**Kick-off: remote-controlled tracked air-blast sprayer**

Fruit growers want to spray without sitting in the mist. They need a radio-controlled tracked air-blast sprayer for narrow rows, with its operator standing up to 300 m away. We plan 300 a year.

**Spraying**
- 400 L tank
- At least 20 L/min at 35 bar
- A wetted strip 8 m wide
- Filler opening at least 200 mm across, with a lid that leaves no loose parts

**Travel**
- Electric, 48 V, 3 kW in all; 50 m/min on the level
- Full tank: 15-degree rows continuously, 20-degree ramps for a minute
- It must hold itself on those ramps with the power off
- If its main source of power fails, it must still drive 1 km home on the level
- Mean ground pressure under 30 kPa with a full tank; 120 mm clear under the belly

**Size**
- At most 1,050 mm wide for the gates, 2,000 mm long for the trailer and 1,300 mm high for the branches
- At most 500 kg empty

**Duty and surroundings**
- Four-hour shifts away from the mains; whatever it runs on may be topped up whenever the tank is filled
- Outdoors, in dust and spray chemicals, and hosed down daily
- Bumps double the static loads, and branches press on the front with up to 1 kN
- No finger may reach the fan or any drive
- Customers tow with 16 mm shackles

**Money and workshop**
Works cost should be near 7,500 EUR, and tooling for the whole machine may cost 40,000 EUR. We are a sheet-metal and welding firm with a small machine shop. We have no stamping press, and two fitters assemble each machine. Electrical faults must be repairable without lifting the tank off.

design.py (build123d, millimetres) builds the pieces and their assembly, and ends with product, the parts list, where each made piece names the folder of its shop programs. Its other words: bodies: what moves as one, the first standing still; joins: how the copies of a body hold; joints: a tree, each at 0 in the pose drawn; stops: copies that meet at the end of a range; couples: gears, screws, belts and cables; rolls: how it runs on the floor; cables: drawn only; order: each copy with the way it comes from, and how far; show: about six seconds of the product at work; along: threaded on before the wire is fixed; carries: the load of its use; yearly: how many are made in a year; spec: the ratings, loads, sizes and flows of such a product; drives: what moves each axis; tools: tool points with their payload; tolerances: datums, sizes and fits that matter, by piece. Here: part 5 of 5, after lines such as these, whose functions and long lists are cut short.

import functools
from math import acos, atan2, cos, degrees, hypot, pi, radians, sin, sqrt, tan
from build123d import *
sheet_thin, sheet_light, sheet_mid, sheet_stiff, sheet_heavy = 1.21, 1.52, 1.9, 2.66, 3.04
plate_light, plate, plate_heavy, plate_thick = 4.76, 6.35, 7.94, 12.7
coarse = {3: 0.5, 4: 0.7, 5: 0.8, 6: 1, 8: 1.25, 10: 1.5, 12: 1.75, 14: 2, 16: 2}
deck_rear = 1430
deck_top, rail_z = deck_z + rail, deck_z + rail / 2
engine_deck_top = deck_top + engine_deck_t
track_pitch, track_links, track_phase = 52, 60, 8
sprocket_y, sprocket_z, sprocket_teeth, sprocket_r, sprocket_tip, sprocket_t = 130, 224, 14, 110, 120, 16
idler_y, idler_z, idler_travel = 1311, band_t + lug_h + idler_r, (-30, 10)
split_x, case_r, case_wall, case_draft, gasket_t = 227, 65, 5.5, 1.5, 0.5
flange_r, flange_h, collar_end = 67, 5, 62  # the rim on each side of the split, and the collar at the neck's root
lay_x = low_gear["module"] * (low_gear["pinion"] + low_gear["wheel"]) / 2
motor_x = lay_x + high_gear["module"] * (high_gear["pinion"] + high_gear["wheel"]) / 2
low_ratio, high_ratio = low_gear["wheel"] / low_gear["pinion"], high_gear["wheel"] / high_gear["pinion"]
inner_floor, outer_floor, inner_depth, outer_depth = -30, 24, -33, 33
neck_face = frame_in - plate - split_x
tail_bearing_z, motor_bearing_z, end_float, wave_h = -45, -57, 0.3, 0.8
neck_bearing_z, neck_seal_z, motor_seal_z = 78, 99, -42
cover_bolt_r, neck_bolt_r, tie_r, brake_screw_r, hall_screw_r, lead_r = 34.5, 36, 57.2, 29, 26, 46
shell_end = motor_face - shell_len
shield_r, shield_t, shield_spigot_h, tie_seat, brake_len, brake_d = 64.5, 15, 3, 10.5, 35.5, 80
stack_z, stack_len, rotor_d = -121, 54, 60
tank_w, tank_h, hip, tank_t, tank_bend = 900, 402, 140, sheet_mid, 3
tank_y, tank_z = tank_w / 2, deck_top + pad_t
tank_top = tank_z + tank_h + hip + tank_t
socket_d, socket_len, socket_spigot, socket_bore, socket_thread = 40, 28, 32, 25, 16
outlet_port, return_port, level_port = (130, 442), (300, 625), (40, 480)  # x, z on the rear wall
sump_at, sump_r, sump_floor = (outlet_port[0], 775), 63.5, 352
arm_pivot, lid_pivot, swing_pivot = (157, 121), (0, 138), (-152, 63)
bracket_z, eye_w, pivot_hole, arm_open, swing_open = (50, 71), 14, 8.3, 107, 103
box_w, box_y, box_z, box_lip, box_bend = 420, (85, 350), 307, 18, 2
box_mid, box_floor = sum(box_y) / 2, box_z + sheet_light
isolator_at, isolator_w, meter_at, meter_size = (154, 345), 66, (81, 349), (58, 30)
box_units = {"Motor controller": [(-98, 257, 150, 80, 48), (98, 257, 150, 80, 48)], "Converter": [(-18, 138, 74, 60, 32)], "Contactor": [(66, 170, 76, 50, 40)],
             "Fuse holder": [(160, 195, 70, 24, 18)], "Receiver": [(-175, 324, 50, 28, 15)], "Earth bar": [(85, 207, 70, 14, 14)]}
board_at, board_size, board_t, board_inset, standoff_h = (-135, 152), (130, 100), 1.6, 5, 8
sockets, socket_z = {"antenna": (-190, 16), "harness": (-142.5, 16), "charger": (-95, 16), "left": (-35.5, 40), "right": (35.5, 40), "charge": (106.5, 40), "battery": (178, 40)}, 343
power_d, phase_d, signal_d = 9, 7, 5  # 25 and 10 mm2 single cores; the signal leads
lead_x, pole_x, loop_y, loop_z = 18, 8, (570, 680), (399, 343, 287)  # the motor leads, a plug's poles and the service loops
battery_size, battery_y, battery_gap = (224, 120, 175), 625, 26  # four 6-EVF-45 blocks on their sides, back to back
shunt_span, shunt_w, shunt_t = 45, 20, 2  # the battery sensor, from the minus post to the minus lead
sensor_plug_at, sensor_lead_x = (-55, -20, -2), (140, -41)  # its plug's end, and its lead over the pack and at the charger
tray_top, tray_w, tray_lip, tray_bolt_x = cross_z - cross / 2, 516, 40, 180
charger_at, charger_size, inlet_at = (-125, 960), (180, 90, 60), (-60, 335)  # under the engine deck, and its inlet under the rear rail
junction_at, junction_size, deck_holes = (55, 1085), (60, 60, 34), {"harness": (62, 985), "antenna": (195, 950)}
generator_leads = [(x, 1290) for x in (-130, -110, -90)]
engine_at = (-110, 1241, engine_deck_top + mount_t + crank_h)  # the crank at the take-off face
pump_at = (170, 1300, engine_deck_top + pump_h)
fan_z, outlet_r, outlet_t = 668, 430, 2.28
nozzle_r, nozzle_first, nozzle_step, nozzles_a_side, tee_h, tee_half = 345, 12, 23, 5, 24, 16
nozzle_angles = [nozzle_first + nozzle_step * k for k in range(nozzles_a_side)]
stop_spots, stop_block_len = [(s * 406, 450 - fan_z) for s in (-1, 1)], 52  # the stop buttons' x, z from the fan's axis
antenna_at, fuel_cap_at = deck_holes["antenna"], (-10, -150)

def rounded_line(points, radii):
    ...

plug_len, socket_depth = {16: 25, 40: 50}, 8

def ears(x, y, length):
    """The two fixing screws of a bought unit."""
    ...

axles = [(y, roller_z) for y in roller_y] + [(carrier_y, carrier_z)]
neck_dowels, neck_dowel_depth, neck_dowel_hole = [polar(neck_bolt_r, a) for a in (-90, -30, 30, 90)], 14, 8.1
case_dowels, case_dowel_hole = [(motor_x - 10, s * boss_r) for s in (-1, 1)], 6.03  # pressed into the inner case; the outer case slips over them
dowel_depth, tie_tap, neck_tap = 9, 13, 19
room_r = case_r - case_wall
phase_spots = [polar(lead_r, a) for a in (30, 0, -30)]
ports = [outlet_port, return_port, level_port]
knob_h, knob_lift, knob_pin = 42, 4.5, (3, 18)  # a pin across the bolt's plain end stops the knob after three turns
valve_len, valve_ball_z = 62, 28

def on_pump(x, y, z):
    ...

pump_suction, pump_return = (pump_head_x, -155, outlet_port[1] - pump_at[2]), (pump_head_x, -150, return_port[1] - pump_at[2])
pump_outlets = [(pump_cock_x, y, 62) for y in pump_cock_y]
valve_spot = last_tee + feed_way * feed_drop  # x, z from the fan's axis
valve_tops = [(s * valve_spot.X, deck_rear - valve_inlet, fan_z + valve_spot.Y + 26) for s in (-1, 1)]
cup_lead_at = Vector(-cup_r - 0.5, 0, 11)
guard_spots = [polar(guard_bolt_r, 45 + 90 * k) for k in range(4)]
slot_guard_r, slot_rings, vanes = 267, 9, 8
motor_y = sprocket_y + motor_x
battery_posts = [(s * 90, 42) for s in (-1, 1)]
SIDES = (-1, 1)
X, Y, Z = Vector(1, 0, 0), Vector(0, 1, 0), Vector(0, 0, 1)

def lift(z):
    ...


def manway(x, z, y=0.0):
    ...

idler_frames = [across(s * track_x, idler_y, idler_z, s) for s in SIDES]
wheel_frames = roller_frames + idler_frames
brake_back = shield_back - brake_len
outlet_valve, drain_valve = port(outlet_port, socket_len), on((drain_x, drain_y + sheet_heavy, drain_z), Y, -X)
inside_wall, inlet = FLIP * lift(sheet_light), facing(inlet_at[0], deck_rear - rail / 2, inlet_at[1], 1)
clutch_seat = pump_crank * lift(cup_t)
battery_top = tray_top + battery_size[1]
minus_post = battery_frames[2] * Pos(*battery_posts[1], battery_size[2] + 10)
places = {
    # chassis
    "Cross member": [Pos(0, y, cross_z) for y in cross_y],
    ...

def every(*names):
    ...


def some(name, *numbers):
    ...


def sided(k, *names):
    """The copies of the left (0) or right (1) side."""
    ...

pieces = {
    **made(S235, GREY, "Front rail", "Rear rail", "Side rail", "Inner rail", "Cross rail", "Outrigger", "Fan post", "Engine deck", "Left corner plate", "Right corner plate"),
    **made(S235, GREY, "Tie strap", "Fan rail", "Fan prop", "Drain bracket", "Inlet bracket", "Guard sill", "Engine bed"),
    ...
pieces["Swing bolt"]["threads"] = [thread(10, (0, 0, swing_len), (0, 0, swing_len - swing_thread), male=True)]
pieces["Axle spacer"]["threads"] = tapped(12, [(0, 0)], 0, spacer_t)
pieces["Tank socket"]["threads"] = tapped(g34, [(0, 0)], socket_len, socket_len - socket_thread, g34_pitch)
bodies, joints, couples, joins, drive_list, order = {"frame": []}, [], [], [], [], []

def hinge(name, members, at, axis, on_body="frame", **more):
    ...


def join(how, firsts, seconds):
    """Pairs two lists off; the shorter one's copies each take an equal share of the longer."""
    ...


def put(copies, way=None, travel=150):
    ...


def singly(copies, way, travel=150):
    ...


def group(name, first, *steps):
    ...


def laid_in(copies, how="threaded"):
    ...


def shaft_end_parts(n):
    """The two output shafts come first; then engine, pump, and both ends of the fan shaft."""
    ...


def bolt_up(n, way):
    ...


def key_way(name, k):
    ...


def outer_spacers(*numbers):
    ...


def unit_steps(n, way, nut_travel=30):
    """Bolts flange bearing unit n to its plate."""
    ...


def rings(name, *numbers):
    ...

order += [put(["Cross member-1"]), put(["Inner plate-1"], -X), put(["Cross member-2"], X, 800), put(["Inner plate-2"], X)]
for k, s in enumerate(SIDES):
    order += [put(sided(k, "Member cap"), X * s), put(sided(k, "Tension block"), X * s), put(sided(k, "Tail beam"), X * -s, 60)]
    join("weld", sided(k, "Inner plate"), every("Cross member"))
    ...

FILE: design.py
order += [put(every("Upright"), Z), put(every("Inner rail"), Z), put(every("Strut"), Y - Z, 400), put(every("Cross rail", "Engine bed"), Z), put(every("Outrigger"), Z), put(every("Side rail"), Z),
          put(["Left corner plate-1"], -X, 100), put(["Right corner plate-1"], X, 100), put(["Rear rail-1"], Y), put(["Engine deck-1"], Z, 30), put(every("Fan post", "Fan prop"), Z),
          put(["Fan rail-1"], Y, 60), put(every("Drain bracket", "Inlet bracket"), -Z, 30), put(every("Tie strap"), Z, 30), put(["Guard sill-1"], Z, 30), put(["Tow eye-1"], Y, 30)]
for a, b in (("Tension block", "Inner plate"), ("Upright", "Inner rail"), ("Strut", "Inner rail"), ("Outrigger", "Side rail"),
             ("Rear rail", "Inner rail"), ("Rear rail", "Side rail"), ("Fan post", "Rear rail"), ("Engine deck", "Inner rail"), ("Engine deck", "Side rail"),
             ("Tail beam", "Inner plate"), ("Tie strap", "Inner rail"), ("Fan rail", "Fan post"), ("Fan prop", "Rear rail"), ("Drain bracket", "Rear rail"), ("Guard sill", "Engine deck"),
             ("Engine deck", "Engine bed"), ("Engine deck", "Rear rail"), ("Inlet bracket", "Rear rail")):
    join("weld", every(a), every(b))
join("weld", every("Strut", "Tail beam", "Tow eye"), ["Cross member-2"])
join("weld", 2 * every("Tie strap"), some("Outrigger", 1, 3) + 2 * ["Cross rail-1"])
join("weld", every("Left corner plate", "Right corner plate"), every("Side rail"))

order += [put(every("Member sleeve") + some("Small sleeve", 1, 2, 3, 4), -Z, 60), put(every("Rail sleeve") + some("Small sleeve", 5, 6, 7), Y, 40), put(every("Tray nut"), Z, 30),
          *[put(sided(k, "Hood nut"), X * s, 30) for k, s in enumerate(SIDES)]]
join("weld", every("Small sleeve"), some("Inner rail", 1, 1, 2, 2) + some("Fan rail", 1, 1) + ["Fan prop-1"])
join("crimp", every("Hood nut"), every("Side rail"))
join("weld", every("Rail sleeve"), every("Fan post", "Rear rail"))
join("weld", every("Corner sleeve"), ["Front rail-1"])
join("weld", every("Member sleeve", "Tray nut"), 4 * every("Cross member"))

# ---------------------------------------------------------------- each side: gearmotor, wheels and track
for k, (s, side) in enumerate(zip(SIDES, ("left", "right"))):
    out, n, own = X * s, k + 1, functools.partial(sided, k)
    track, lay, rotor = f"{side} track", f"{side} layshaft", f"{side} rotor"
    axis_at = lambda x: (s * split_x, sprocket_y + x, sprocket_z)
    hinge(track, own("Sprocket", "Sprocket key", "Output shaft", "Output wheel", "Wheel key", "Tail bearing inner", "Neck bearing inner") + shaft_end_parts(n) + [f"Bearing unit ring-{n}"], axis_at(0), X)
    hinge(lay, own("Layshaft", "Lay wheel", "Lay key", "Lay shim", "Lay bearing inner"), axis_at(lay_x), X)
    hinge(rotor, own("Rotor shaft", "Rotor", "Brake key", "Brake disc", "Motor bearing inner", "Shield bearing inner"), axis_at(motor_x), X)
    couples += [{"follows": lay, "drive": track, "ratio": -low_ratio, "between": own("Layshaft", "Output wheel")},
                {"follows": rotor, "drive": lay, "ratio": -high_ratio, "between": own("Rotor shaft", "Lay wheel")}]
    # 6.2 N m x 30 x 0.94; 2300 rpm / 30 on a 14 x 52 sprocket is 56 m/min.
    # Empty, 45 degrees take 195 N m to climb and 180 to stand. Full, it is for 25 degrees at most (220 and 205 N m).
    # The brake holds 240 N m, and no more on purpose: both give 4.1 kN at the tracks, and it takes 5.6 to lift the tail of the full machine going down 25 degrees
    drive_list.append({"joint": track, "by": own("Stator", "Rotor"), "rated": 175, "peak": 440, "speed": 460, "brake": True})

    output = group(f"{side} output shaft", own("Output shaft"), put(own("Wheel key"), key_way("Wheel key", k), 30), put(own("Output wheel"), -out, 80), put(rings("Neck", n), out, 170))
    layshaft = group(f"{side} layshaft", own("Layshaft"), put(own("Lay key"), key_way("Lay key", k), 30), put(own("Lay wheel"), -out, 50), put(own("Lay shim"), -out, 30), put(rings("Lay", 2 * k + 1), -out, 30),
                     put(rings("Lay", 2 * k + 2), out, 30))
    # The output wheel lies between the lay wheel and the outer lay bearing, so the two shafts are meshed first and lowered into the case together, one in each gripper
    gear_set = group(f"{side} gear set", output, put(layshaft, Y, 60))
    spindle = group(f"{side} rotor", own("Rotor shaft"), put(own("Rotor"), -out, 130), put(rings("Motor", n), out, 60), put(rings("Shield", n), -out, 60))
    stator = group(f"{side} stator", own("Motor shell"), put(own("Stator"), -out, 100), put(own("Stator screw"), Y, 30))
    shield = group(f"{side} end shield", own("End shield"), put(own("Hall board"), out, 20), put(own("Hall screw"), out, 20), put(own("Wave washer"), out, 30), *laid_in(own("Cap ring"), "opened"))
    cap = group(f"{side} motor cap", own("Motor cap"), *laid_in(own("Power grommet", "Signal grommet")),
                *[put([f"Cap plug-{j + 1}"], places["Cap plug"][j].z_axis.direction, 15) for j in range(3 * k, 3 * k + 3)])
    # The shell's two spigots get flange sealant
    gearmotor = group(f"{side} gearmotor", own("Inner case"), put(own("Case dowel"), out, 30), put(rings("Tail", n), out, 60), put(own("Motor seal"), -out, 40), put(gear_set, out, 100),
                      put(own("Case gasket"), out, 250), put(own("Outer case"), out, 250), put(own("Case screw"), out, 40), put(own("Neck seal"), out, 150),
                      put(own("Plug washer"), out, 30), put(own("Oil plug"), out, 30), put(own("Cover gasket"), -out, 30), put(own("Case cover"), -out, 30), put(own("Cover bolt"), -out, 30),
                      put(spindle, -out, 80), put(stator, -out, 150), put(shield, -out, 70), put(own("Tie washer"), -out, 30), put(own("Tie screw"), -out, 130), put(own("Brake key"), key_way("Brake key", k), 90),
                      put(own("Brake body", "Brake disc"), -out, 50), put(cap, -out, 60), put(own("Cap washer"), -out, 20), put(own("Cap screw"), -out, 60),
                      *[put([f"Rim {part}-{j + 1}"], places["Rim screw"][j].z_axis.direction, 15) for j in (2 * k, 2 * k + 1) for part in ("washer", "screw")], put(own("Neck dowel"), out, 30))
    order += [{"put": gearmotor, "path": [list(out * -8), [0, -350, 0]]}, put(own("Neck washer"), out, 150), put(own("Neck bolt"), out, 150),
              {"put": own("Sprocket key"), "path": [[round(v, 2) for v in key_way("Sprocket key", k) * 8], list(out * 150)]}]
    for a, b in (("Output wheel", "Output shaft"), ("Lay wheel", "Layshaft"), ("Rotor", "Rotor shaft"), ("Stator", "Motor shell"), ("Case dowel", "Inner case"), ("Neck dowel", "Outer case"), ("Neck seal", "Outer case"), ("Motor seal", "Inner case"), ("Wave washer", "End shield"),
                 ("Tail bearing outer", "Inner case"), ("Neck bearing inner", "Output shaft"), ("Lay bearing inner", "Layshaft"), ("Motor bearing inner", "Rotor shaft"), ("Shield bearing inner", "Rotor shaft")):
        join("press", own(a), own(b))

    order += [put(own("Tension nut"), out, 100), put(own("Tension screw"), -Y, 90)]
    per_side, fork, screw = len(axles), f"{side} tensioner", f"{side} tension screw"
    last, (backed_off, run_in) = 2 * per_side + n, (mm * 360 / coarse[16] for mm in idler_travel)
    bodies[screw] = own("Tension screw")
    bodies[fork] = own("Fork leg", "Fork bridge", "Idler bush") + some("Wheel bearing inner", 2 * last - 1, 2 * last) + [f"Axle {name}-{last}" for name in ("bolt", "nut", "spacer")] + [f"Outer axle nut-{last}"] + outer_spacers(last)
    joints += [{"name": screw, "type": "screw", "on": "frame", "moves": screw, "at": list(places["Tension screw"][k].position), "axis": list(Y), "pitch": coarse[16], "range": [backed_off, run_in],
                "after": {fork: idler_travel[1]}},
               {"name": fork, "type": "slide", "on": "frame", "moves": fork, "at": list(idler_frames[k].position), "axis": list(Y), "range": list(idler_travel),
                "after": {screw: backed_off}, "holds_by": [f"Axle nut-{last}", f"Inner plate-{n}"]}]
    numbers = [*range(k * per_side + 1, (k + 1) * per_side + 1), last]
    order += [put(some("Axle bolt", *numbers), out), put(some("Axle spacer", *numbers), out), put(some("Axle nut", *numbers), -out, 35)]
    wheels = [(f"Roller-{j}", some("Roller bush", 2 * j - 1, 2 * j), j) for j in range(k * per_side + 1, (k + 1) * per_side + 1)]
    wheels.append((f"Idler-{n}", own("Idler bush"), last))
    with_track = own("Sprocket")
    for (copy, bushes, j), name in zip(wheels, [f"{side} {what}" for what in ("roller 1", "roller 2", "roller 3", "roller 4", "carrier", "idler")]):
        pressed = some("Wheel bearing outer", 2 * j - 1, 2 * j) + some("Wheel seal", 2 * j - 1, 2 * j)
        hinge(name, [copy] + pressed, wheel_frames[j - 1].position, X, fork if copy.startswith("Idler") else "frame")
        couples.append({"follows": name, "drive": track, "between": [copy, f"Sprocket-{n}"], "belt": f"Track-{n}"})
        join("press", pressed, [copy])
        built = group(name, [copy], put(rings("Wheel", 2 * j - 1), -out, 40), put(rings("Wheel", 2 * j), out, 40),
                      put(some("Wheel seal", 2 * j - 1), -out, 20), put(some("Wheel seal", 2 * j), out, 20), put(bushes[:1], -out, 50), put(bushes[1:], out, 50))
        if copy.startswith("Idler"):
            built = group(f"{side} fork", own("Fork bridge"), put(own("Fork leg"), Y, 60), put(built, Y, 300))
        if name.endswith(("roller 1", "carrier")):
            with_track += built
        else:
            order.append(put(built, out))
    join("weld", own("Fork leg"), own("Fork bridge"))
    outer = group(f"{side} outer plate", own("Outer plate"), *unit_steps(n, out))
    # Sprocket, first roller and carrier are laid in the slack track and go on with it, since the horns can't cross them under the side rail; the outer plate follows, inside the loop
    order += [put(with_track, out), *laid_in(own("Track"), "wound"), put(outer_spacers(*numbers), out, 50), put(outer, out), put(own("Plate bolt"), out, 50), put(some("Outer axle nut", *numbers), out, 50), *bolt_up(n, out)]

# ---------------------------------------------------------------- battery and electrical box
tray = group("battery", ["Battery tray-1"], put(every("Battery frame", "Clamp nut"), Z, 60), put(["Battery liner-1"], Z, 60), *singly(every("Battery"), Z, 200), put(["Battery clamp-1"], Z, 30),
             put(every("Clamp bolt"), Z, 150), put(["Terminal fuse-1"], Y, 30), *singly(every("Battery sensor", "Sensor washer", "Sensor bolt"), -Y, 30))
box = group("electrical box", ["Box-1"], put(every("Standoff", "Lid nut"), -Z, 20), put(every("Box nut"), Z, 20),
            put(["Isolator plate-1", "Isolator knob-1"], -Y, 40), put(["Isolator block-1"], Y, 40), put(["Meter-1"], -Y, 40),
            put(every("Antenna plug", "Bulkhead plug", "Phase plug", "Battery plug"), Y, 40), put(every("Bulkhead nut") + some("Battery plug nut", 1, 2, 3, 4), -Y, 20),
            put(every(*box_units), Z), put(every("Unit screw"), -Z, 20), put(["Control board-1"], Z), put(every("Board screw"), Z),
            put(every("Lid spacer"), Z, 20), put(["Box gasket-1"], Z, 20), put(["Box lid-1"], Z, 20), put(every("Lid screw"), Z, 20), put(every("Box pad"), Z, 20))
join("weld", every("Battery frame", "Clamp nut"), ["Battery tray-1"])
join("glue", every("Box pad"), ["Box-1"])
join("glue", ["Battery liner-1"], ["Battery tray-1"])
join("press", every("Standoff", "Box nut", "Lid nut"), ["Box-1"])
join("snap", ["Meter-1"], ["Box-1"])

# ---------------------------------------------------------------- fan unit
air_cone = group("air cone", ["Air cone-1"], *unit_steps(4, Y, 150))
outlet = group("outlet plate", ["Outlet plate-1"], *unit_steps(3, -Y),
               put(["Fan shaft-1"], Y, 100), put(air_cone, Y, 260), put(every("Cone bolt"), Y, 30), put(some("Cone nut", 1, 2), -Y, 30), put(every("Section valve"), -Y, 60), put(some("Valve nut", 1, 2), Y, 60),
               put(every("Stop button"), Y, 40), put(every("Stop block"), -Y, 40),
               put(["Pulley key-3"], X, 60), put(["Fan pulley-1"], -Y, 50), *bolt_up(5, -Y))
pressure_hoses, nozzle_lines = every("Link hose", "Feed hose", "Left hose", "Right hose"), []


def hose_assembly(copy, *more):
    """A pressure hose with a ferrule on each end."""
    ends = [2 * pressure_hoses.index(copy) + j for j in (0, 1)]
    return group(copy.lower(), [copy], *[put([f"Ferrule-{j + 1}"], -places["Ferrule"][j].z_axis.direction, 20) for j in ends], *more)


# Each side's line of tees and hoses is crimped on the bench, and goes into the nozzle plate as one
for k, (s, side) in enumerate(zip(SIDES, ("left", "right"))):
    holders, hoses = sided(k, "Nozzle elbow", "Nozzle tee", "Feed elbow"), sided(k, "Link hose", "Feed hose")
    ways = [Vector(s * cos(radians(a)), 0, -sin(radians(a))) for a in nozzle_angles + nozzle_angles[-1:]]
    steps = [step for j, copy in enumerate(hoses) for step in (put(hose_assembly(copy), ways[j], 30), put([holders[j + 1]], ways[j + 1], 30))]
    nozzle_lines += group(f"{side} nozzle line", holders[:1], *steps)
    join("crimp", hoses, holders[:-1])
    join("crimp", hoses, holders[1:])
join("crimp", every("Ferrule"), pressure_hoses)
vane_step = lambda copy, k, out: {"put": [copy], "path": [[round(v, 2) for v in key_way("Guide vane", k) * out], [0, -130, 0]]}
cage = group("slot guard", ["Guide vane-1"], *[vane_step(copy, 0, 5) for copy in every("Slot guard")], *[vane_step(copy, k, -25) for k, copy in enumerate(every("Guide vane")) if k])
casing = group("fan casing", ["Nozzle plate-1"], put(["Drum-1"], Y, 30), put(["Inlet ring-1"], Y, 30), put(cage, -Y, 30), put(["Slot floor-1"], -Y, 130),
               *singly(nozzle_lines, Y, 200), put(some("Valve nut", 3, 4), -Y, 130), put(every("Nozzle", "Feed pipe"), -Y, 130))
impeller = group("impeller", ["Fan hub-1"], put(["Fan disc-1"], Y, 30), put(["Fan ring-1"], Y, 80), *[put([copy], key_way("Fan blade", k), 60) for k, copy in enumerate(every("Fan blade"))])
order += [put(outlet, Y, 150), put(every("Rail bolt"), Y, 60), put(every("Rail nut"), -Y, 20), put(every("Stay bolt"), Y, 60), put(some("Cone nut", 3, 4, 5), -Y, 20),
          put(every("Spacer rod"), Y, 30), put(every("Post bolt"), -Y, 60), put(some("Rod bolt", 1, 2, 3), -Y, 30),
          put(casing, Y, 250), put(every("Rod bolt")[3:], Y, 30), put(["Pulley key-4"], X, 60), put(impeller, Y, 200), *bolt_up(6, Y),
          put(["Fan guard-1"], Y, 30), put(every("Guard screw"), Y, 30), *[{"put": [nut], "path": [[0, -20, 0], [round(x), 0, 0]]} for nut, (x, _) in zip(every("Guard nut"), guard_spots)]]
join("weld", ["Drum-1"], ["Nozzle plate-1", "Inlet ring-1"])
join("weld", every("Slot floor", "Guide vane"), ["Nozzle plate-1"])
join("weld", slot_rings * every("Guide vane"), every("Slot guard"))
join("weld", ["Fan disc-1"], every("Fan hub", "Fan ring"))  # TIG; the impeller is balanced afterwards
join("weld", every("Fan blade"), ["Fan ring-1"])
hinge("fan", every("Fan shaft", "Fan pulley", "Fan hub", "Fan disc", "Fan ring", "Fan blade") + some("Pulley key", 3, 4) + shaft_end_parts(5) + shaft_end_parts(6) + some("Bearing unit ring", 3, 4), (0, deck_rear, fan_z), Y)

# ---------------------------------------------------------------- engine, generator and pump
engine_parts = every("Engine block", "Engine shroud", "Fuel tank", "Air cleaner", "Muffler", "Muffler shield", "Crankshaft")
pump_parts = every("Pump case", "Pump head", "Pump shaft")
engine = group("engine", engine_parts, put(["Pulley key-1"], X, 150), put(every("Generator housing", "Generator rotor"), Y, 170), put(every("Generator bolt"), Y, 160),
               put(["Crank key-1"], X, 150), put(["Engine pulley-1"], Y, 80), *bolt_up(3, Y))
pump = group("pump", pump_parts, put(["Gauge-1"], Z, 100), put(every("Air chamber", "Regulator knob"), Z, 120), put(["Clutch shield-1"], Y, 90), *laid_in(["Shield grommet-1"]),
             put(["Clutch coil-1"], Y, 80), put(every("Clutch screw"), Y, 80), put(["Pulley key-2"], X, 80), put(["Clutch pulley-1"], Y, 50), *bolt_up(4, Y))
order += [*laid_in(every("Deck grommet")), put(["Junction box-1"], Z), put(some("Deck screw", 3, 4), -Z, 20), put(["Charger-1"], -Z, 70), put(some("Deck screw", 1, 2), Z, 20),
          put(["Charge inlet-1"], Y, 40), put(["Battery plug nut-5"], -Y, 20), put(every("Engine mount"), Z),
          {"put": engine, "path": [[0, -50, 0], [0, 0, 600]]}, put(every("Engine washer"), -Z, 20), put(every("Engine bolt"), -Z, 50),
          put(pump, Z, 600), put(every("Pump washer"), -Z, 20), put(every("Front pump bolt", "Pump bolt"), -Z, 40), *laid_in(every("Fan belt", "Pump belt"), "wound"),
          put(["Belt guard-1"], Z, 700), put(every("Belt guard bolt"), Z, 30), put(every("Belt guard nut"), -Z, 20)]
hinge("engine", every("Crankshaft", "Generator rotor", "Engine pulley", "Crank key") + ["Pulley key-1"] + shaft_end_parts(3), engine_at, Y)
hinge("pump", every("Pump shaft", "Clutch pulley") + ["Pulley key-2"] + shaft_end_parts(4), pump_at, Y)
couples += [{"follows": "fan", "drive": "engine", "between": ["Fan pulley-1", "Engine pulley-1"], "belt": "Fan belt-1"},
            {"follows": "pump", "drive": "engine", "between": ["Clutch pulley-1", "Engine pulley-1"], "belt": "Pump belt-1"}]
# Of the engine's 8 kW the fan takes 2.3 at 2160 rpm, the pump 3.1 at full flow and pressure, and the belts 0.3. The rest makes 2 kW of current; level travel takes 1, and the battery gives the peaks.
# The fan's belt is good for 3.5 kW, 1.5 times its load; the two ribs of the pump's for 5.8, 1.9 times its load.
drive_list.append({"joint": "engine", "by": ["Engine block-1", "Crankshaft-1"], "rated": 21, "peak": 26, "speed": 21600, "brake": False})

# ---------------------------------------------------------------- tank: TIG-welded, passivated and fill-tested
lid = group("lid", ["Lid-1"], put(["Lid pad-1"], Z, 20), put(every("Lid cheek"), Z, 20), put(["Lid seal-1"], -Z, 30))
arm = group("manway arm", ["Arm-1"], put(["Arm fork-1"], -X, 30), put(lid, -Z, 60), put(["Pivot bolt-2"], -Y, 40), put(["Pivot nut-2"], Y, 30))
neck = group("manway neck", ["Neck-1"], put(["Hinge bracket-1"], X, 30), put(["Hinge cheek-1"], -Y, 20), put(["Hinge cheek-2"], Y, 20), put(every("Clamp cheek"), -X, 30))
sump = group("sump", ["Sump-1"], put(["Tank socket-5"], -Z, 30))
# At 35 bar the ten nozzles take 26 of the pump's 45 L/min; the other 19 stir the tank through the jet. With both sections shut all 45 pass it, at 1.7 bar
agitator = group("agitator", ["Agitator pipe-1"], put(["Tank socket-6"], -Y, 30))
tank = group("tank", ["Tank wrap-1"], put(some("Tank socket", 1, 2, 3), Y, 30), put(sump, -Z, 30), {"put": ["Pickup pipe-1"], "path": [[0, 0, 70], [400, 0, 0]]}, put(agitator, X, 250),
             put(every("Baffle", "Floor rib"), Z, 600), put(["Tank side-1"], -X, 200), put(["Tank side-2"], X, 200), put(["Tank top-1"], Z, 30), put(neck, Z, 30),
             put(["Tank socket-4"], Z, 30), put(["Keel-1"], -Z, 30), put(every("Tank foot"), Y, 50), {"put": ["Agitator jet-1"], "path": [[0, -20, 0], [-return_port[0], 0, 0], [0, 0, 700]]},
             put(every("Level switch", "Check valve"), Y, 120), put(["Hose tail-1"], Y, 30), put(["Breather-1", "Breather ball-1"], Z, 30), put(["Drain elbow-1"], -Z, 30), put(["Ball valve-1", "Valve ball-1"], Y, 30), put(["Filter-1"], Y, 30))
main_hoses = [hose_assembly(f"{name}-1", put(some("Hose end", 2 * k + 1, 2 * k + 2), -Z, 30)) for k, name in enumerate(("Left hose", "Right hose"))]
front_rail = group("front rail", ["Front rail-1"], put(every("Corner sleeve"), -Y, 40))
order += [put(every("Tank pad", "Cross pad"), Z), put(tank, Z, 700), *[{"put": sided(k, name), "path": [[0, 0, rise], [s * 200, 0, 0]]} for name, rise in (("Foot bolt", 30), ("Foot nut", -36)) for k, s in enumerate(SIDES)],
          put(box, -Y, 400), put(every("Box washer"), -Z, 20), put(every("Box screw"), -Z, 45), {"put": front_rail, "path": [[0, 0, -36], [0, -100, 0]]},
          put(every("Corner washer"), -Y, 20), put(every("Corner bolt"), -Y, 70), {"put": every("Corner nut"), "path": [[0, 16, 0], [0, 0, -28], [0, -100, 0]]},
          put(["Swing bolt-1"], Z, 60), put(["Swing pin-1"], -Y, 50), put(["Pivot nut-3"], Y, 30), put(arm, Z), put(["Pivot bolt-1"], -Y, 40), put(["Pivot nut-1"], Y, 30), put(["Star knob-1"], Z, 60), put(["Knob pin-1"], -Y, 30),
          put(["Drain tail-1"], -Y, 30), put(["Ball valve-2", "Valve ball-2"], Y, 30), put(["Drain plug-1"], Y, 30),
          *[put([clip], place.z_axis.direction, 40) for name in ("Suction clip", "Return clip") for clip, place in zip(every(name), places[name])],
          *laid_in(every("Suction hose", "Return hose", "Drain hose")), *[put(built, Z, 500) for built in main_hoses[::-1]],
          {"put": tray, "path": [[0, 0, -140], [0, 1400, 0]]}, put(every("Tray bolt"), -Z, 80),
          put(group("hood", ["Hood-1"], put(["Air baffle-1"], -Z, 600), put(["Antenna-1"], Z, 30), put(["Antenna nut-1"], -Z, 20), put(["Coax plug-1"], -Z, 20)), Z, 700),
          *[put(sided(k, "Hood bolt"), X * s, 60) for k, s in enumerate(SIDES)]]
for a, b in (("Tank side", "Tank wrap"), ("Baffle", "Tank wrap"), ("Baffle", "Tank side"), ("Baffle", "Agitator pipe"), ("Sump", "Tank wrap"),
             ("Floor rib", "Tank wrap"), ("Floor rib", "Tank side"), ("Air baffle", "Hood"),
             ("Tank top", "Tank wrap"), ("Tank top", "Tank side"), ("Neck", "Tank top"), ("Keel", "Tank wrap"), ("Tank foot", "Tank wrap"),
             ("Hinge bracket", "Neck"), ("Hinge cheek", "Hinge bracket"), ("Clamp cheek", "Neck"), ("Arm fork", "Arm"), ("Lid pad", "Lid"), ("Lid cheek", "Lid pad")):
    join("weld", every(a), every(b))
join("weld", every("Tank socket"), ["Tank wrap-1"] * len(ports) + every("Tank top", "Sump", "Agitator pipe"))
join("weld", every("Pickup pipe", "Agitator pipe"), some("Tank socket", 1, 2))
join("glue", ["Lid seal-1"], ["Lid-1"])
join("press", ["Knob pin-1"], ["Swing bolt-1"])
join("glue", every("Tank pad"), [name for k in (1, 2) for name in (f"Side rail-{k}", f"Side rail-{k}", f"Inner rail-{k}")])
join("glue", every("Cross pad"), some("Cross rail", 1, 2))
join("clamp", every("Suction clip", "Return clip"), every("Suction hose", "Drain hose", "Return hose"))
join("press", every("Suction hose", "Return hose", "Drain hose"), every("Filter", "Pump head", "Hose tail", "Pump head", "Drain elbow", "Drain tail"))
join("crimp", every("Left hose", "Right hose"), every("Hose end"))

knob_loose, knob_end, lid_rock = 900, knob_lift * 360 / coarse[10], (-9.8, 13.5)
hinge("swing bolt", ["Swing bolt-1", "Knob pin-1"], places["Swing bolt"][0].position, -Y, range=[0, swing_open], after={"knob": knob_loose}, holds_by="hand")
bodies["knob"] = ["Star knob-1"]
joints.append({"name": "knob", "type": "screw", "on": "swing bolt", "moves": "knob", "at": list(places["Star knob"][0].position), "axis": list(Z), "pitch": coarse[10], "range": [0, knob_end]})
hinge("manway arm", every("Arm", "Arm fork"), manway(*arm_pivot).position, Y,
      range=[0, arm_open], after={"knob": knob_loose, "swing bolt": swing_open}, holds_by="hand")
hinge("lid", every("Lid", "Lid seal", "Lid pad", "Lid cheek") + ["Pivot bolt-2", "Pivot nut-2"], manway(*lid_pivot).position, Y, "manway arm",  # it rocks to seat evenly
      range=list(lid_rock), after={"knob": knob_loose, "swing bolt": swing_open, "manway arm": 60}, holds_by="hand")
hinge("suction valve", ["Valve ball-1"], places["Valve ball"][0].position, Z, range=[0, 90], holds_by=["Ball valve-1", "Valve ball-1"])
hinge("drain valve", ["Valve ball-2"], places["Valve ball"][1].position, Z, range=[0, 90], holds_by=["Ball valve-2", "Valve ball-2"])
hinge("isolator", ["Isolator knob-1"], places["Isolator knob"][0].position, Y, range=[0, 90], holds_by=["Isolator plate-1", "Isolator knob-1"])


def cable(d, finish, *corners):
    """A lead on the frame through corners, each bent to three diameters' radius."""
    edges = rounded_line(corners, [3.05 * d] * len(corners))
    stops = [(edges[0] @ 0, edges[0] % 0)] + [(edge @ 1, edge % 1) for edge in edges]
    return {"d": d, "finish": finish + " rubber", "through": [["frame", [round(v, 2) for v in at], [round(v, 3) for v in way]] for at, way in stops]}


def pole(name, across_x=0.0, up=0.0, y=None):
    """On the line of one pole of a socket; without y, at its terminal inside the box."""
    return sockets[name][0] + across_x, y or box_y[1] - socket_depth, socket_z + up


def tail(name, across_x=0.0, up=0.0):
    return pole(name, across_x, up, box_y[1] + plug_len[sockets[name][1]])


def service_loop(name, across_x=0.0):
    """From a plug through an upright S over the battery. It lets the box come out 200, where a hand reaches every plug from below."""
    x, (front, rear), (top, middle, low) = sockets[name][0] + across_x, loop_y, loop_z
    return [tail(name, across_x), (x, 440, socket_z), (x, 500, top), (x, rear, top), (x, rear, middle), (x, front, middle), (x, front, low)]


def over_controller(name, across_x, z):
    """From a socket up to the height z."""
    return [pole(name, across_x), pole(name, across_x, 0, 325), pole(name, across_x, z - socket_z, 295)]


post_z = (tray_top + battery_top) / 2 + battery_posts[0][1]
front_posts, rear_posts = (battery_y + s * (battery_size[2] + 5) for s in SIDES)
post_in, post_out = ((battery_size[0] + battery_gap) / 2 + x for x, _ in battery_posts)
fuse_y, low_z, under_z = rear_posts + 14, loop_z[-1], 312
unit_top = lambda name: box_floor + box_units[name][0][4]
controller_top, board_top, junction_top, charger_face = unit_top("Motor controller"), box_floor + standoff_h + board_t, engine_deck_top + junction_size[2], deck_top - charger_size[2]
controller_rear = box_units["Motor controller"][0][1] + box_units["Motor controller"][0][3] / 2
charger_front, charger_rear = (charger_at[1] + s * 27 for s in SIDES)
board_plugs = {"supply": (55, -30), "receiver": (-55, 25), "left": (-30, 42), "right": (0, 42), "contactor": (55, 0), "harness": (0, -42), "charger": (30, 42)}
plug = lambda name, z=board_top: (board_at[0] + board_plugs[name][0], board_at[1] + board_plugs[name][1], z)
supply_x, supply_y = plug("supply")[0], [plug("supply")[1] + s * 3.96 / 2 for s in SIDES]  # plus and minus of the JST VH plug
meter_back, meter_minus = box_y[0] + 24, (meter_at[0] - 10, meter_at[1] + 7)
studs = lambda name: ears(*box_units[name][0][:3])
(bar_out, bar_in), (contactor_out, contactor_in), (fuse_out, fuse_in) = map(studs, ("Earth bar", "Contactor", "Fuse holder"))
bar_middle, bar_top, fuse_top = box_units["Earth bar"][0][:2], unit_top("Earth bar") + 6, unit_top("Fuse holder") + 6
shunt_x, sensor_plug = post_out - shunt_span, (minus_post * Pos(sensor_plug_at)).position
isolator_back, isolator_z, clutch_lead = box_y[0] + sheet_light + 62, 362, (clutch_seat * Pos(cup_lead_at)).position.Y
# Supply rails
#   48 V, 160 A, 200 A peak: four blocks in series > terminal fuse 200 A > plug > fuse 160 A > isolator > contactor (all three 200 A), 25 mm2;
#     on by 16 mm2 to each motor controller (40 A rated, 100 A peak); return by the busbar, the plug and the battery sensor's shunt.
#   48 V, 100 A: starter generator > three 25 mm2 leads > range extender controller > plug > the isolator's switched side, and the busbar.
#     As far as the engine has power to spare, it gives what the loads draw, and at most 10 A more, which the battery sensor measures into the pack.
#     It charges to 57.6 V, and floats at 54.6 V once the pack takes under 1 A or after 3 h there; both are 0.1 V lower for each degree over 25 C, and 57.6 V is never passed. Over 50 C the pack gets no charge.
#     Without the sensor's signal its whole output is held to 10 A and 54.6 V.
#     The charge inlet lies on the same two terminals, by 25 mm2: a mains charger of 10 A at most fills a flat pack there, and a jump pack starts the engine or drives the machine.
#   12 V, 15 A: the isolator's auxiliary pole > converter > control board, out and back by 1.5 mm2. 5 V, 0.5 A: the board's regulator > receiver.
# Loads and inputs
#   Track motors: their controllers, by three 10 mm2 silicone leads. Hall boards and brakes: the same controllers, by the signal leads. Each motor has one plug for all of them.
#   Speed and direction, contactor coil, and engine start: the control board, by a lead each. Meter: between the isolator's switched side and the busbar.
#   Battery sensor: the range extender controller feeds and reads it, by a four-core lead that is unplugged at the sensor once the pack is let down.
#   Engine run relay and throttle, clutch, both section valves and the float switch: the control board, by the harness and the junction box.
#   Every lead that leaves the box has its plug. Long runs are tied to the rails; the ties are left off
#   Stop: on the radio's stop key or loss of signal, clutch and valves let go and the engine stops; the board ramps both tracks down in 1.5 s, and then drops the contactor, so the brakes close at a standstill.
#     The isolator cuts everything at once, and the brakes stop the machine.
#     Both stop buttons lie in one 12 V loop from the junction box, which feeds the contactor's coil and the engine's run relay. Either one stops the engine and drops the contactor, so the brakes close.
#     The board reads the loop too: it lets go clutch and valves, and waits for a new start by radio.
leads = [
    *[cable(power_d, "black", (8 - post_in, y, post_z), (post_in - 8, y, post_z)) for y in (front_posts, rear_posts)],
    cable(power_d, "black", *[(-post_out - x, y, post_z) for x, y in ((8, front_posts), (46, front_posts), (46, rear_posts), (8, rear_posts))]),
    cable(power_d, "red", *service_loop("battery", pole_x), pole("battery", pole_x, low_z - socket_z, 620), (post_out + 50, 720, low_z), (post_out + 50, fuse_y, post_z), (post_out + 11, fuse_y, post_z)),
    cable(power_d, "black", tail("battery", -pole_x), pole("battery", -pole_x, 0, 530), (220, 530, 295), (shunt_x, front_posts, 295), (shunt_x, front_posts, post_z + 8)),
    cable(4, "black", sensor_plug, (sensor_lead_x[0], sensor_plug.Y, sensor_plug.Z), (sensor_lead_x[0], sensor_plug.Y, low_z), (sensor_lead_x[0], 620, low_z),
          (sensor_lead_x[1], charger_front, low_z), (sensor_lead_x[1], charger_front, charger_face)),
    cable(power_d, "red", pole("battery", pole_x), pole("battery", pole_x, 0, 300), (fuse_in[0], 260, fuse_top - 1), (fuse_in[0], fuse_in[1] + 4, fuse_top - 1)),
    cable(power_d, "black", *over_controller("battery", -pole_x, 366), (170, 262, 366), (*bar_in, 366), (*bar_in, bar_top)),
    cable(power_d, "red", *over_controller("charge", pole_x, 378), (122, 262, 378), (156, 205, 378), (156, 165, isolator_z), (156, isolator_back, isolator_z)),
    cable(power_d, "black", *over_controller("charge", -pole_x, 376), (*bar_middle, 376), (*bar_middle, unit_top("Earth bar"))),
    cable(power_d, "red", (*fuse_out, fuse_top), (*fuse_out, isolator_z), (136, isolator_back, isolator_z)),
    cable(power_d, "red", (isolator_at[0] - 24, 140, unit_top("Contactor") + 5), (contactor_in[0] + 3, contactor_in[1] - 2.6, unit_top("Contactor") + 5)),
    cable(4, "red", (isolator_at[0] - 24, 122, 330), (19, 122, 330)),
    cable(4, "black", (5, 168, 319), (5, 199, 319), (50, 203, 319)),
    cable(3, "red", (meter_at[0], meter_back, meter_at[1]), (meter_at[0], 130, meter_at[1]), (isolator_at[0] - 24, 130, meter_at[1])),
    cable(3, "black", (meter_minus[0], meter_back, meter_minus[1]), (meter_minus[0], bar_middle[1], meter_minus[1]), (meter_minus[0], bar_middle[1], unit_top("Earth bar"))),
    *[cable(3, colour, (-55, y, 334), (supply_x, y, 334), (supply_x, y, board_top)) for colour, y in zip(("red", "black"), supply_y)],
    cable(3, "black", plug("contactor"), plug("contactor", 350), (14, 178, 350), (14, 178, 325), (28, 178, 325)),
    cable(3, "black", plug("receiver"), plug("receiver", 372), (-176, 324, 372), (-176, 324, unit_top("Receiver"))),
    cable(4, "black", plug("left"), plug("left", 378), (-162, 227, 378), (-162, 227, controller_top)),
    cable(4, "black", plug("right"), plug("right", 402), (162, 227, 402), (162, 227, controller_top)),
    cable(4, "black", plug("charger"), plug("charger", 371), pole("charger", 0, 28, 314), pole("charger", 0, 0, 314), pole("charger")),
    cable(4, "black", *service_loop("charger"), (sockets["charger"][0], charger_front, low_z), (sockets["charger"][0], charger_front, charger_face)),
    cable(4, "black", (sockets["antenna"][0], 324, unit_top("Receiver")), pole("antenna", 0, 0, 324), pole("antenna")),
    cable(4, "black", *service_loop("antenna"), (sockets["antenna"][0], 720, low_z), (sockets["antenna"][0], 800, 364), (*antenna_at, 364), (*antenna_at, tank_top - tank_t - 30)),
    cable(8, "black", plug("harness"), plug("harness", 384), (-144, 190, 384), pole("harness", 0, 38, 285), pole("harness", 0, 0, 322), pole("harness")),
    cable(8, "black", *service_loop("harness"), (sockets["harness"][0], 720, low_z), (sockets["harness"][0], 790, 348), (*deck_holes["harness"], 348), (*deck_holes["harness"], 480),
          (68, junction_at[1], 480), (68, junction_at[1], junction_top)),
    cable(5, "black", (45, 1095, junction_top), (45, 1095, 520), (engine_at[0] + 100, 1095, 520)),
    cable(5, "black", (40, 1068, junction_top), (40, 1068, level_port[1]), (level_port[0], tank_w + socket_len + 14, level_port[1])),
    cable(5, "black", (72, 1115, 430), (72, clutch_lead, 430), (72, clutch_lead, pump_at[2]), (pump_at[0] - 56, clutch_lead, pump_at[2])),
    *[cable(5, "black", (x, 1115, 420), (x, 1312, 420), (at[0], 1312, 420), (*at[:2], 420), (*at[:2], fan_z + valve_spot.Y - 52)) for x, at in zip((38, 55), valve_tops)],
    *[cable(5, "black", (x, 1115, 412), (x, 1312, 412), (at, 1312, 412), (at, 1312, fan_z + z), (at, deck_rear - stop_block_len, fan_z + z)) for x, (at, z) in zip((38, 55), stop_spots)],
    *[cable(power_d, "#c8401c", (x, y, engine_at[2] - sqrt(111 ** 2 - (x - engine_at[0]) ** 2)), (x, y, under_z), (x, charger_rear, under_z), (x, charger_rear, charger_face)) for x, y in generator_leads],
]
for s, colour in zip(SIDES, ("black", "red")):
    x = inlet_at[0] + s * pole_x
    leads += [cable(power_d, colour, *service_loop("charge", s * pole_x), pole("charge", s * pole_x, low_z - socket_z, 620), (x, charger_front, low_z), (x, charger_front, charger_face)),
              cable(power_d, colour, (x, inlet.position.Y - socket_depth, inlet_at[1]), (x, 1350, inlet_at[1]), (x, 1280, under_z), (x, charger_rear, under_z), (x, charger_rear, charger_face))]
for s, side, colour in zip(SIDES, ("left", "right"), ("#c8401c", "black")):
    brake_x, hall_y = split_x + brake_back, motor_y - lead_r
    *phases, signal = [(s * a * pole_x, b * pole_x) for a, b in ((1, -1), (-1, 1), (1, 1), (-1, -1))]
    u_turn = lambda spot, y, z: [pole(side, spot[0], z - socket_z, y), pole(side, *spot, y), tail(side, *spot)]
    leads += [
        *[cable(phase_d, colour, (s * (split_x + stack_z - 8), motor_y + u, sprocket_z + v), (s * lead_x, motor_y + u, sprocket_z + v), (s * lead_x, 350, sprocket_z + v + 10), *u_turn(spot, y, 292))
          for (u, v), spot, y in zip(phase_spots, phases, (428, 445, 458))],
        cable(signal_d, "black", (s * (split_x + shell_end + shield_spigot_h), hall_y, sprocket_z), (s * (brake_x + 20), hall_y, sprocket_z)),
        cable(signal_d, "black", (s * (brake_x + 10), hall_y, sprocket_z), (s * lead_x, hall_y, sprocket_z), (s * lead_x, hall_y, 297), *u_turn(signal, 422, 297)),
        *[cable(d, finish, pole(side, *spot), pole(side, *spot, controller_rear)) for d, finish, spots in ((phase_d, colour, phases), (signal_d, "black", [signal])) for spot in spots],
        cable(7, "red", (*contactor_out, unit_top("Contactor") + 6), (*contactor_out, 383), (s * 34, 239, 383), (s * 34, 239, controller_top)),
        cable(7, "black", (*bar_out, bar_top), (*bar_out, 393), (s * 156, 283, 393), (s * 156, 283, controller_top)),
    ]


def located(spots, z, zone, **size):
    return [{"at": [x, y, z], "position": zone, **size} for x, y in spots]


# Each case's dowel holes are reamed in the set-up that faces them and bores its seats; the plate's four are drilled through one jig with hardened bushes.
reamed_zone, jig_zone = 0.03, 0.05
split_land = (lay_x / 2, (room_r + flange_r) / 2)

tolerances = {
    "Inner case": {"datums": [[*split_land, 0], [0, 0, (inner_floor + tail_bearing_z) / 2], [*case_dowels[0], -dowel_depth / 2]],
                   "features": located(case_dowels, -dowel_depth / 2, reamed_zone, size="H7")},
    "Outer case": {"datums": [[*split_land, gasket_t], [0, 0, neck_bearing_z], [*case_dowels[0], dowel_depth / 2]],
                   "features": located(case_dowels, dowel_depth / 2, reamed_zone, size="H7") + located(neck_dowels, neck_face - neck_dowel_depth / 2, reamed_zone, size="H7")},
    "Inner plate": {"features": located(neck_dowels, plate / 2, jig_zone)},
}

product = {
    "name": "Remote-controlled tracked sprayer, 400 L",
    "yearly": 300,
    "pieces": pieces,
    "bodies": bodies,
    "joins": joins,
    "joints": joints,
    "stops": [{"joint": "manway arm", "at": 0, "between": ["Lid seal-1", "Neck-1"]}, {"joint": "manway arm", "at": arm_open, "between": ["Arm-1", "Hinge bracket-1"]},
              {"joint": "lid", "at": lid_rock[0], "between": ["Lid-1", "Arm-1"]}, {"joint": "lid", "at": lid_rock[1], "between": ["Lid-1", "Arm fork-1"]},
              {"joint": "swing bolt", "at": 0, "between": ["Swing bolt-1", "Arm fork-1"]}, {"joint": "swing bolt", "at": swing_open, "between": ["Star knob-1", "Tank top-1"]},
              {"joint": "knob", "at": 0, "between": ["Star knob-1", "Arm fork-1"]}, {"joint": "knob", "at": knob_end, "between": ["Star knob-1", "Knob pin-1"]}],
    "couples": couples,
    "drives": drive_list,
    "tools": [{"on": "Tank wrap-1", "at": [0, tank_y, tank_z + 250], "payload_kg": 400}],
    "rolls": {"along": [0, -1, 0], "wheels": []},
    "carries": [{"on": ["Tank wrap-1"], "newtons": 3900}],
    "cables": leads,
    "order": order,
    "tolerances": tolerances,
    "show": [{"move": {"knob": knob_loose}, "seconds": 0.4}, {"move": {"swing bolt": swing_open}, "seconds": 0.4}, {"move": {"manway arm": arm_open}, "seconds": 0.8},
             {"move": {"manway arm": 0}, "seconds": 0.7}, {"move": {"swing bolt": 0}, "seconds": 0.4}, {"move": {"knob": 0, "engine": 360}, "seconds": 0.4},
             {"move": {"left track": 540, "right track": 540, "roll": 1.5 * sprocket_teeth * track_pitch, "engine": 3240}, "seconds": 3, "steady": True}],
    "spec": {"size": [920, 1760, 1160], "grams": 400000, "volts": 48, "watts": 3000,
             "loads": [{"in": "Pump head-1", "bar": 35}],
             "flows": [{"of": "water", "bar": 0.1, "in": [outlet_port[0], tank_w + 5, outlet_port[1]], "out": list(on_pump(*pump_suction)), "open": {"suction valve": 0}, "shut": {"suction valve": 90}, "bore": 14},
                       {"of": "water", "bar": 0.1, "in": [*sump_at, sump_floor - 5], "out": list((drain_valve * lift(valve_len - 16)).position), "open": {"drain valve": 0}, "shut": {"drain valve": 90}, "bore": 14},
                       {"of": "water", "bar": 35, "in": list(on_pump(*pump_outlets[1])), "out": list((places["Nozzle"][nozzles_a_side] * Pos(30, 0, 48)).position), "bore": 4}]},
}
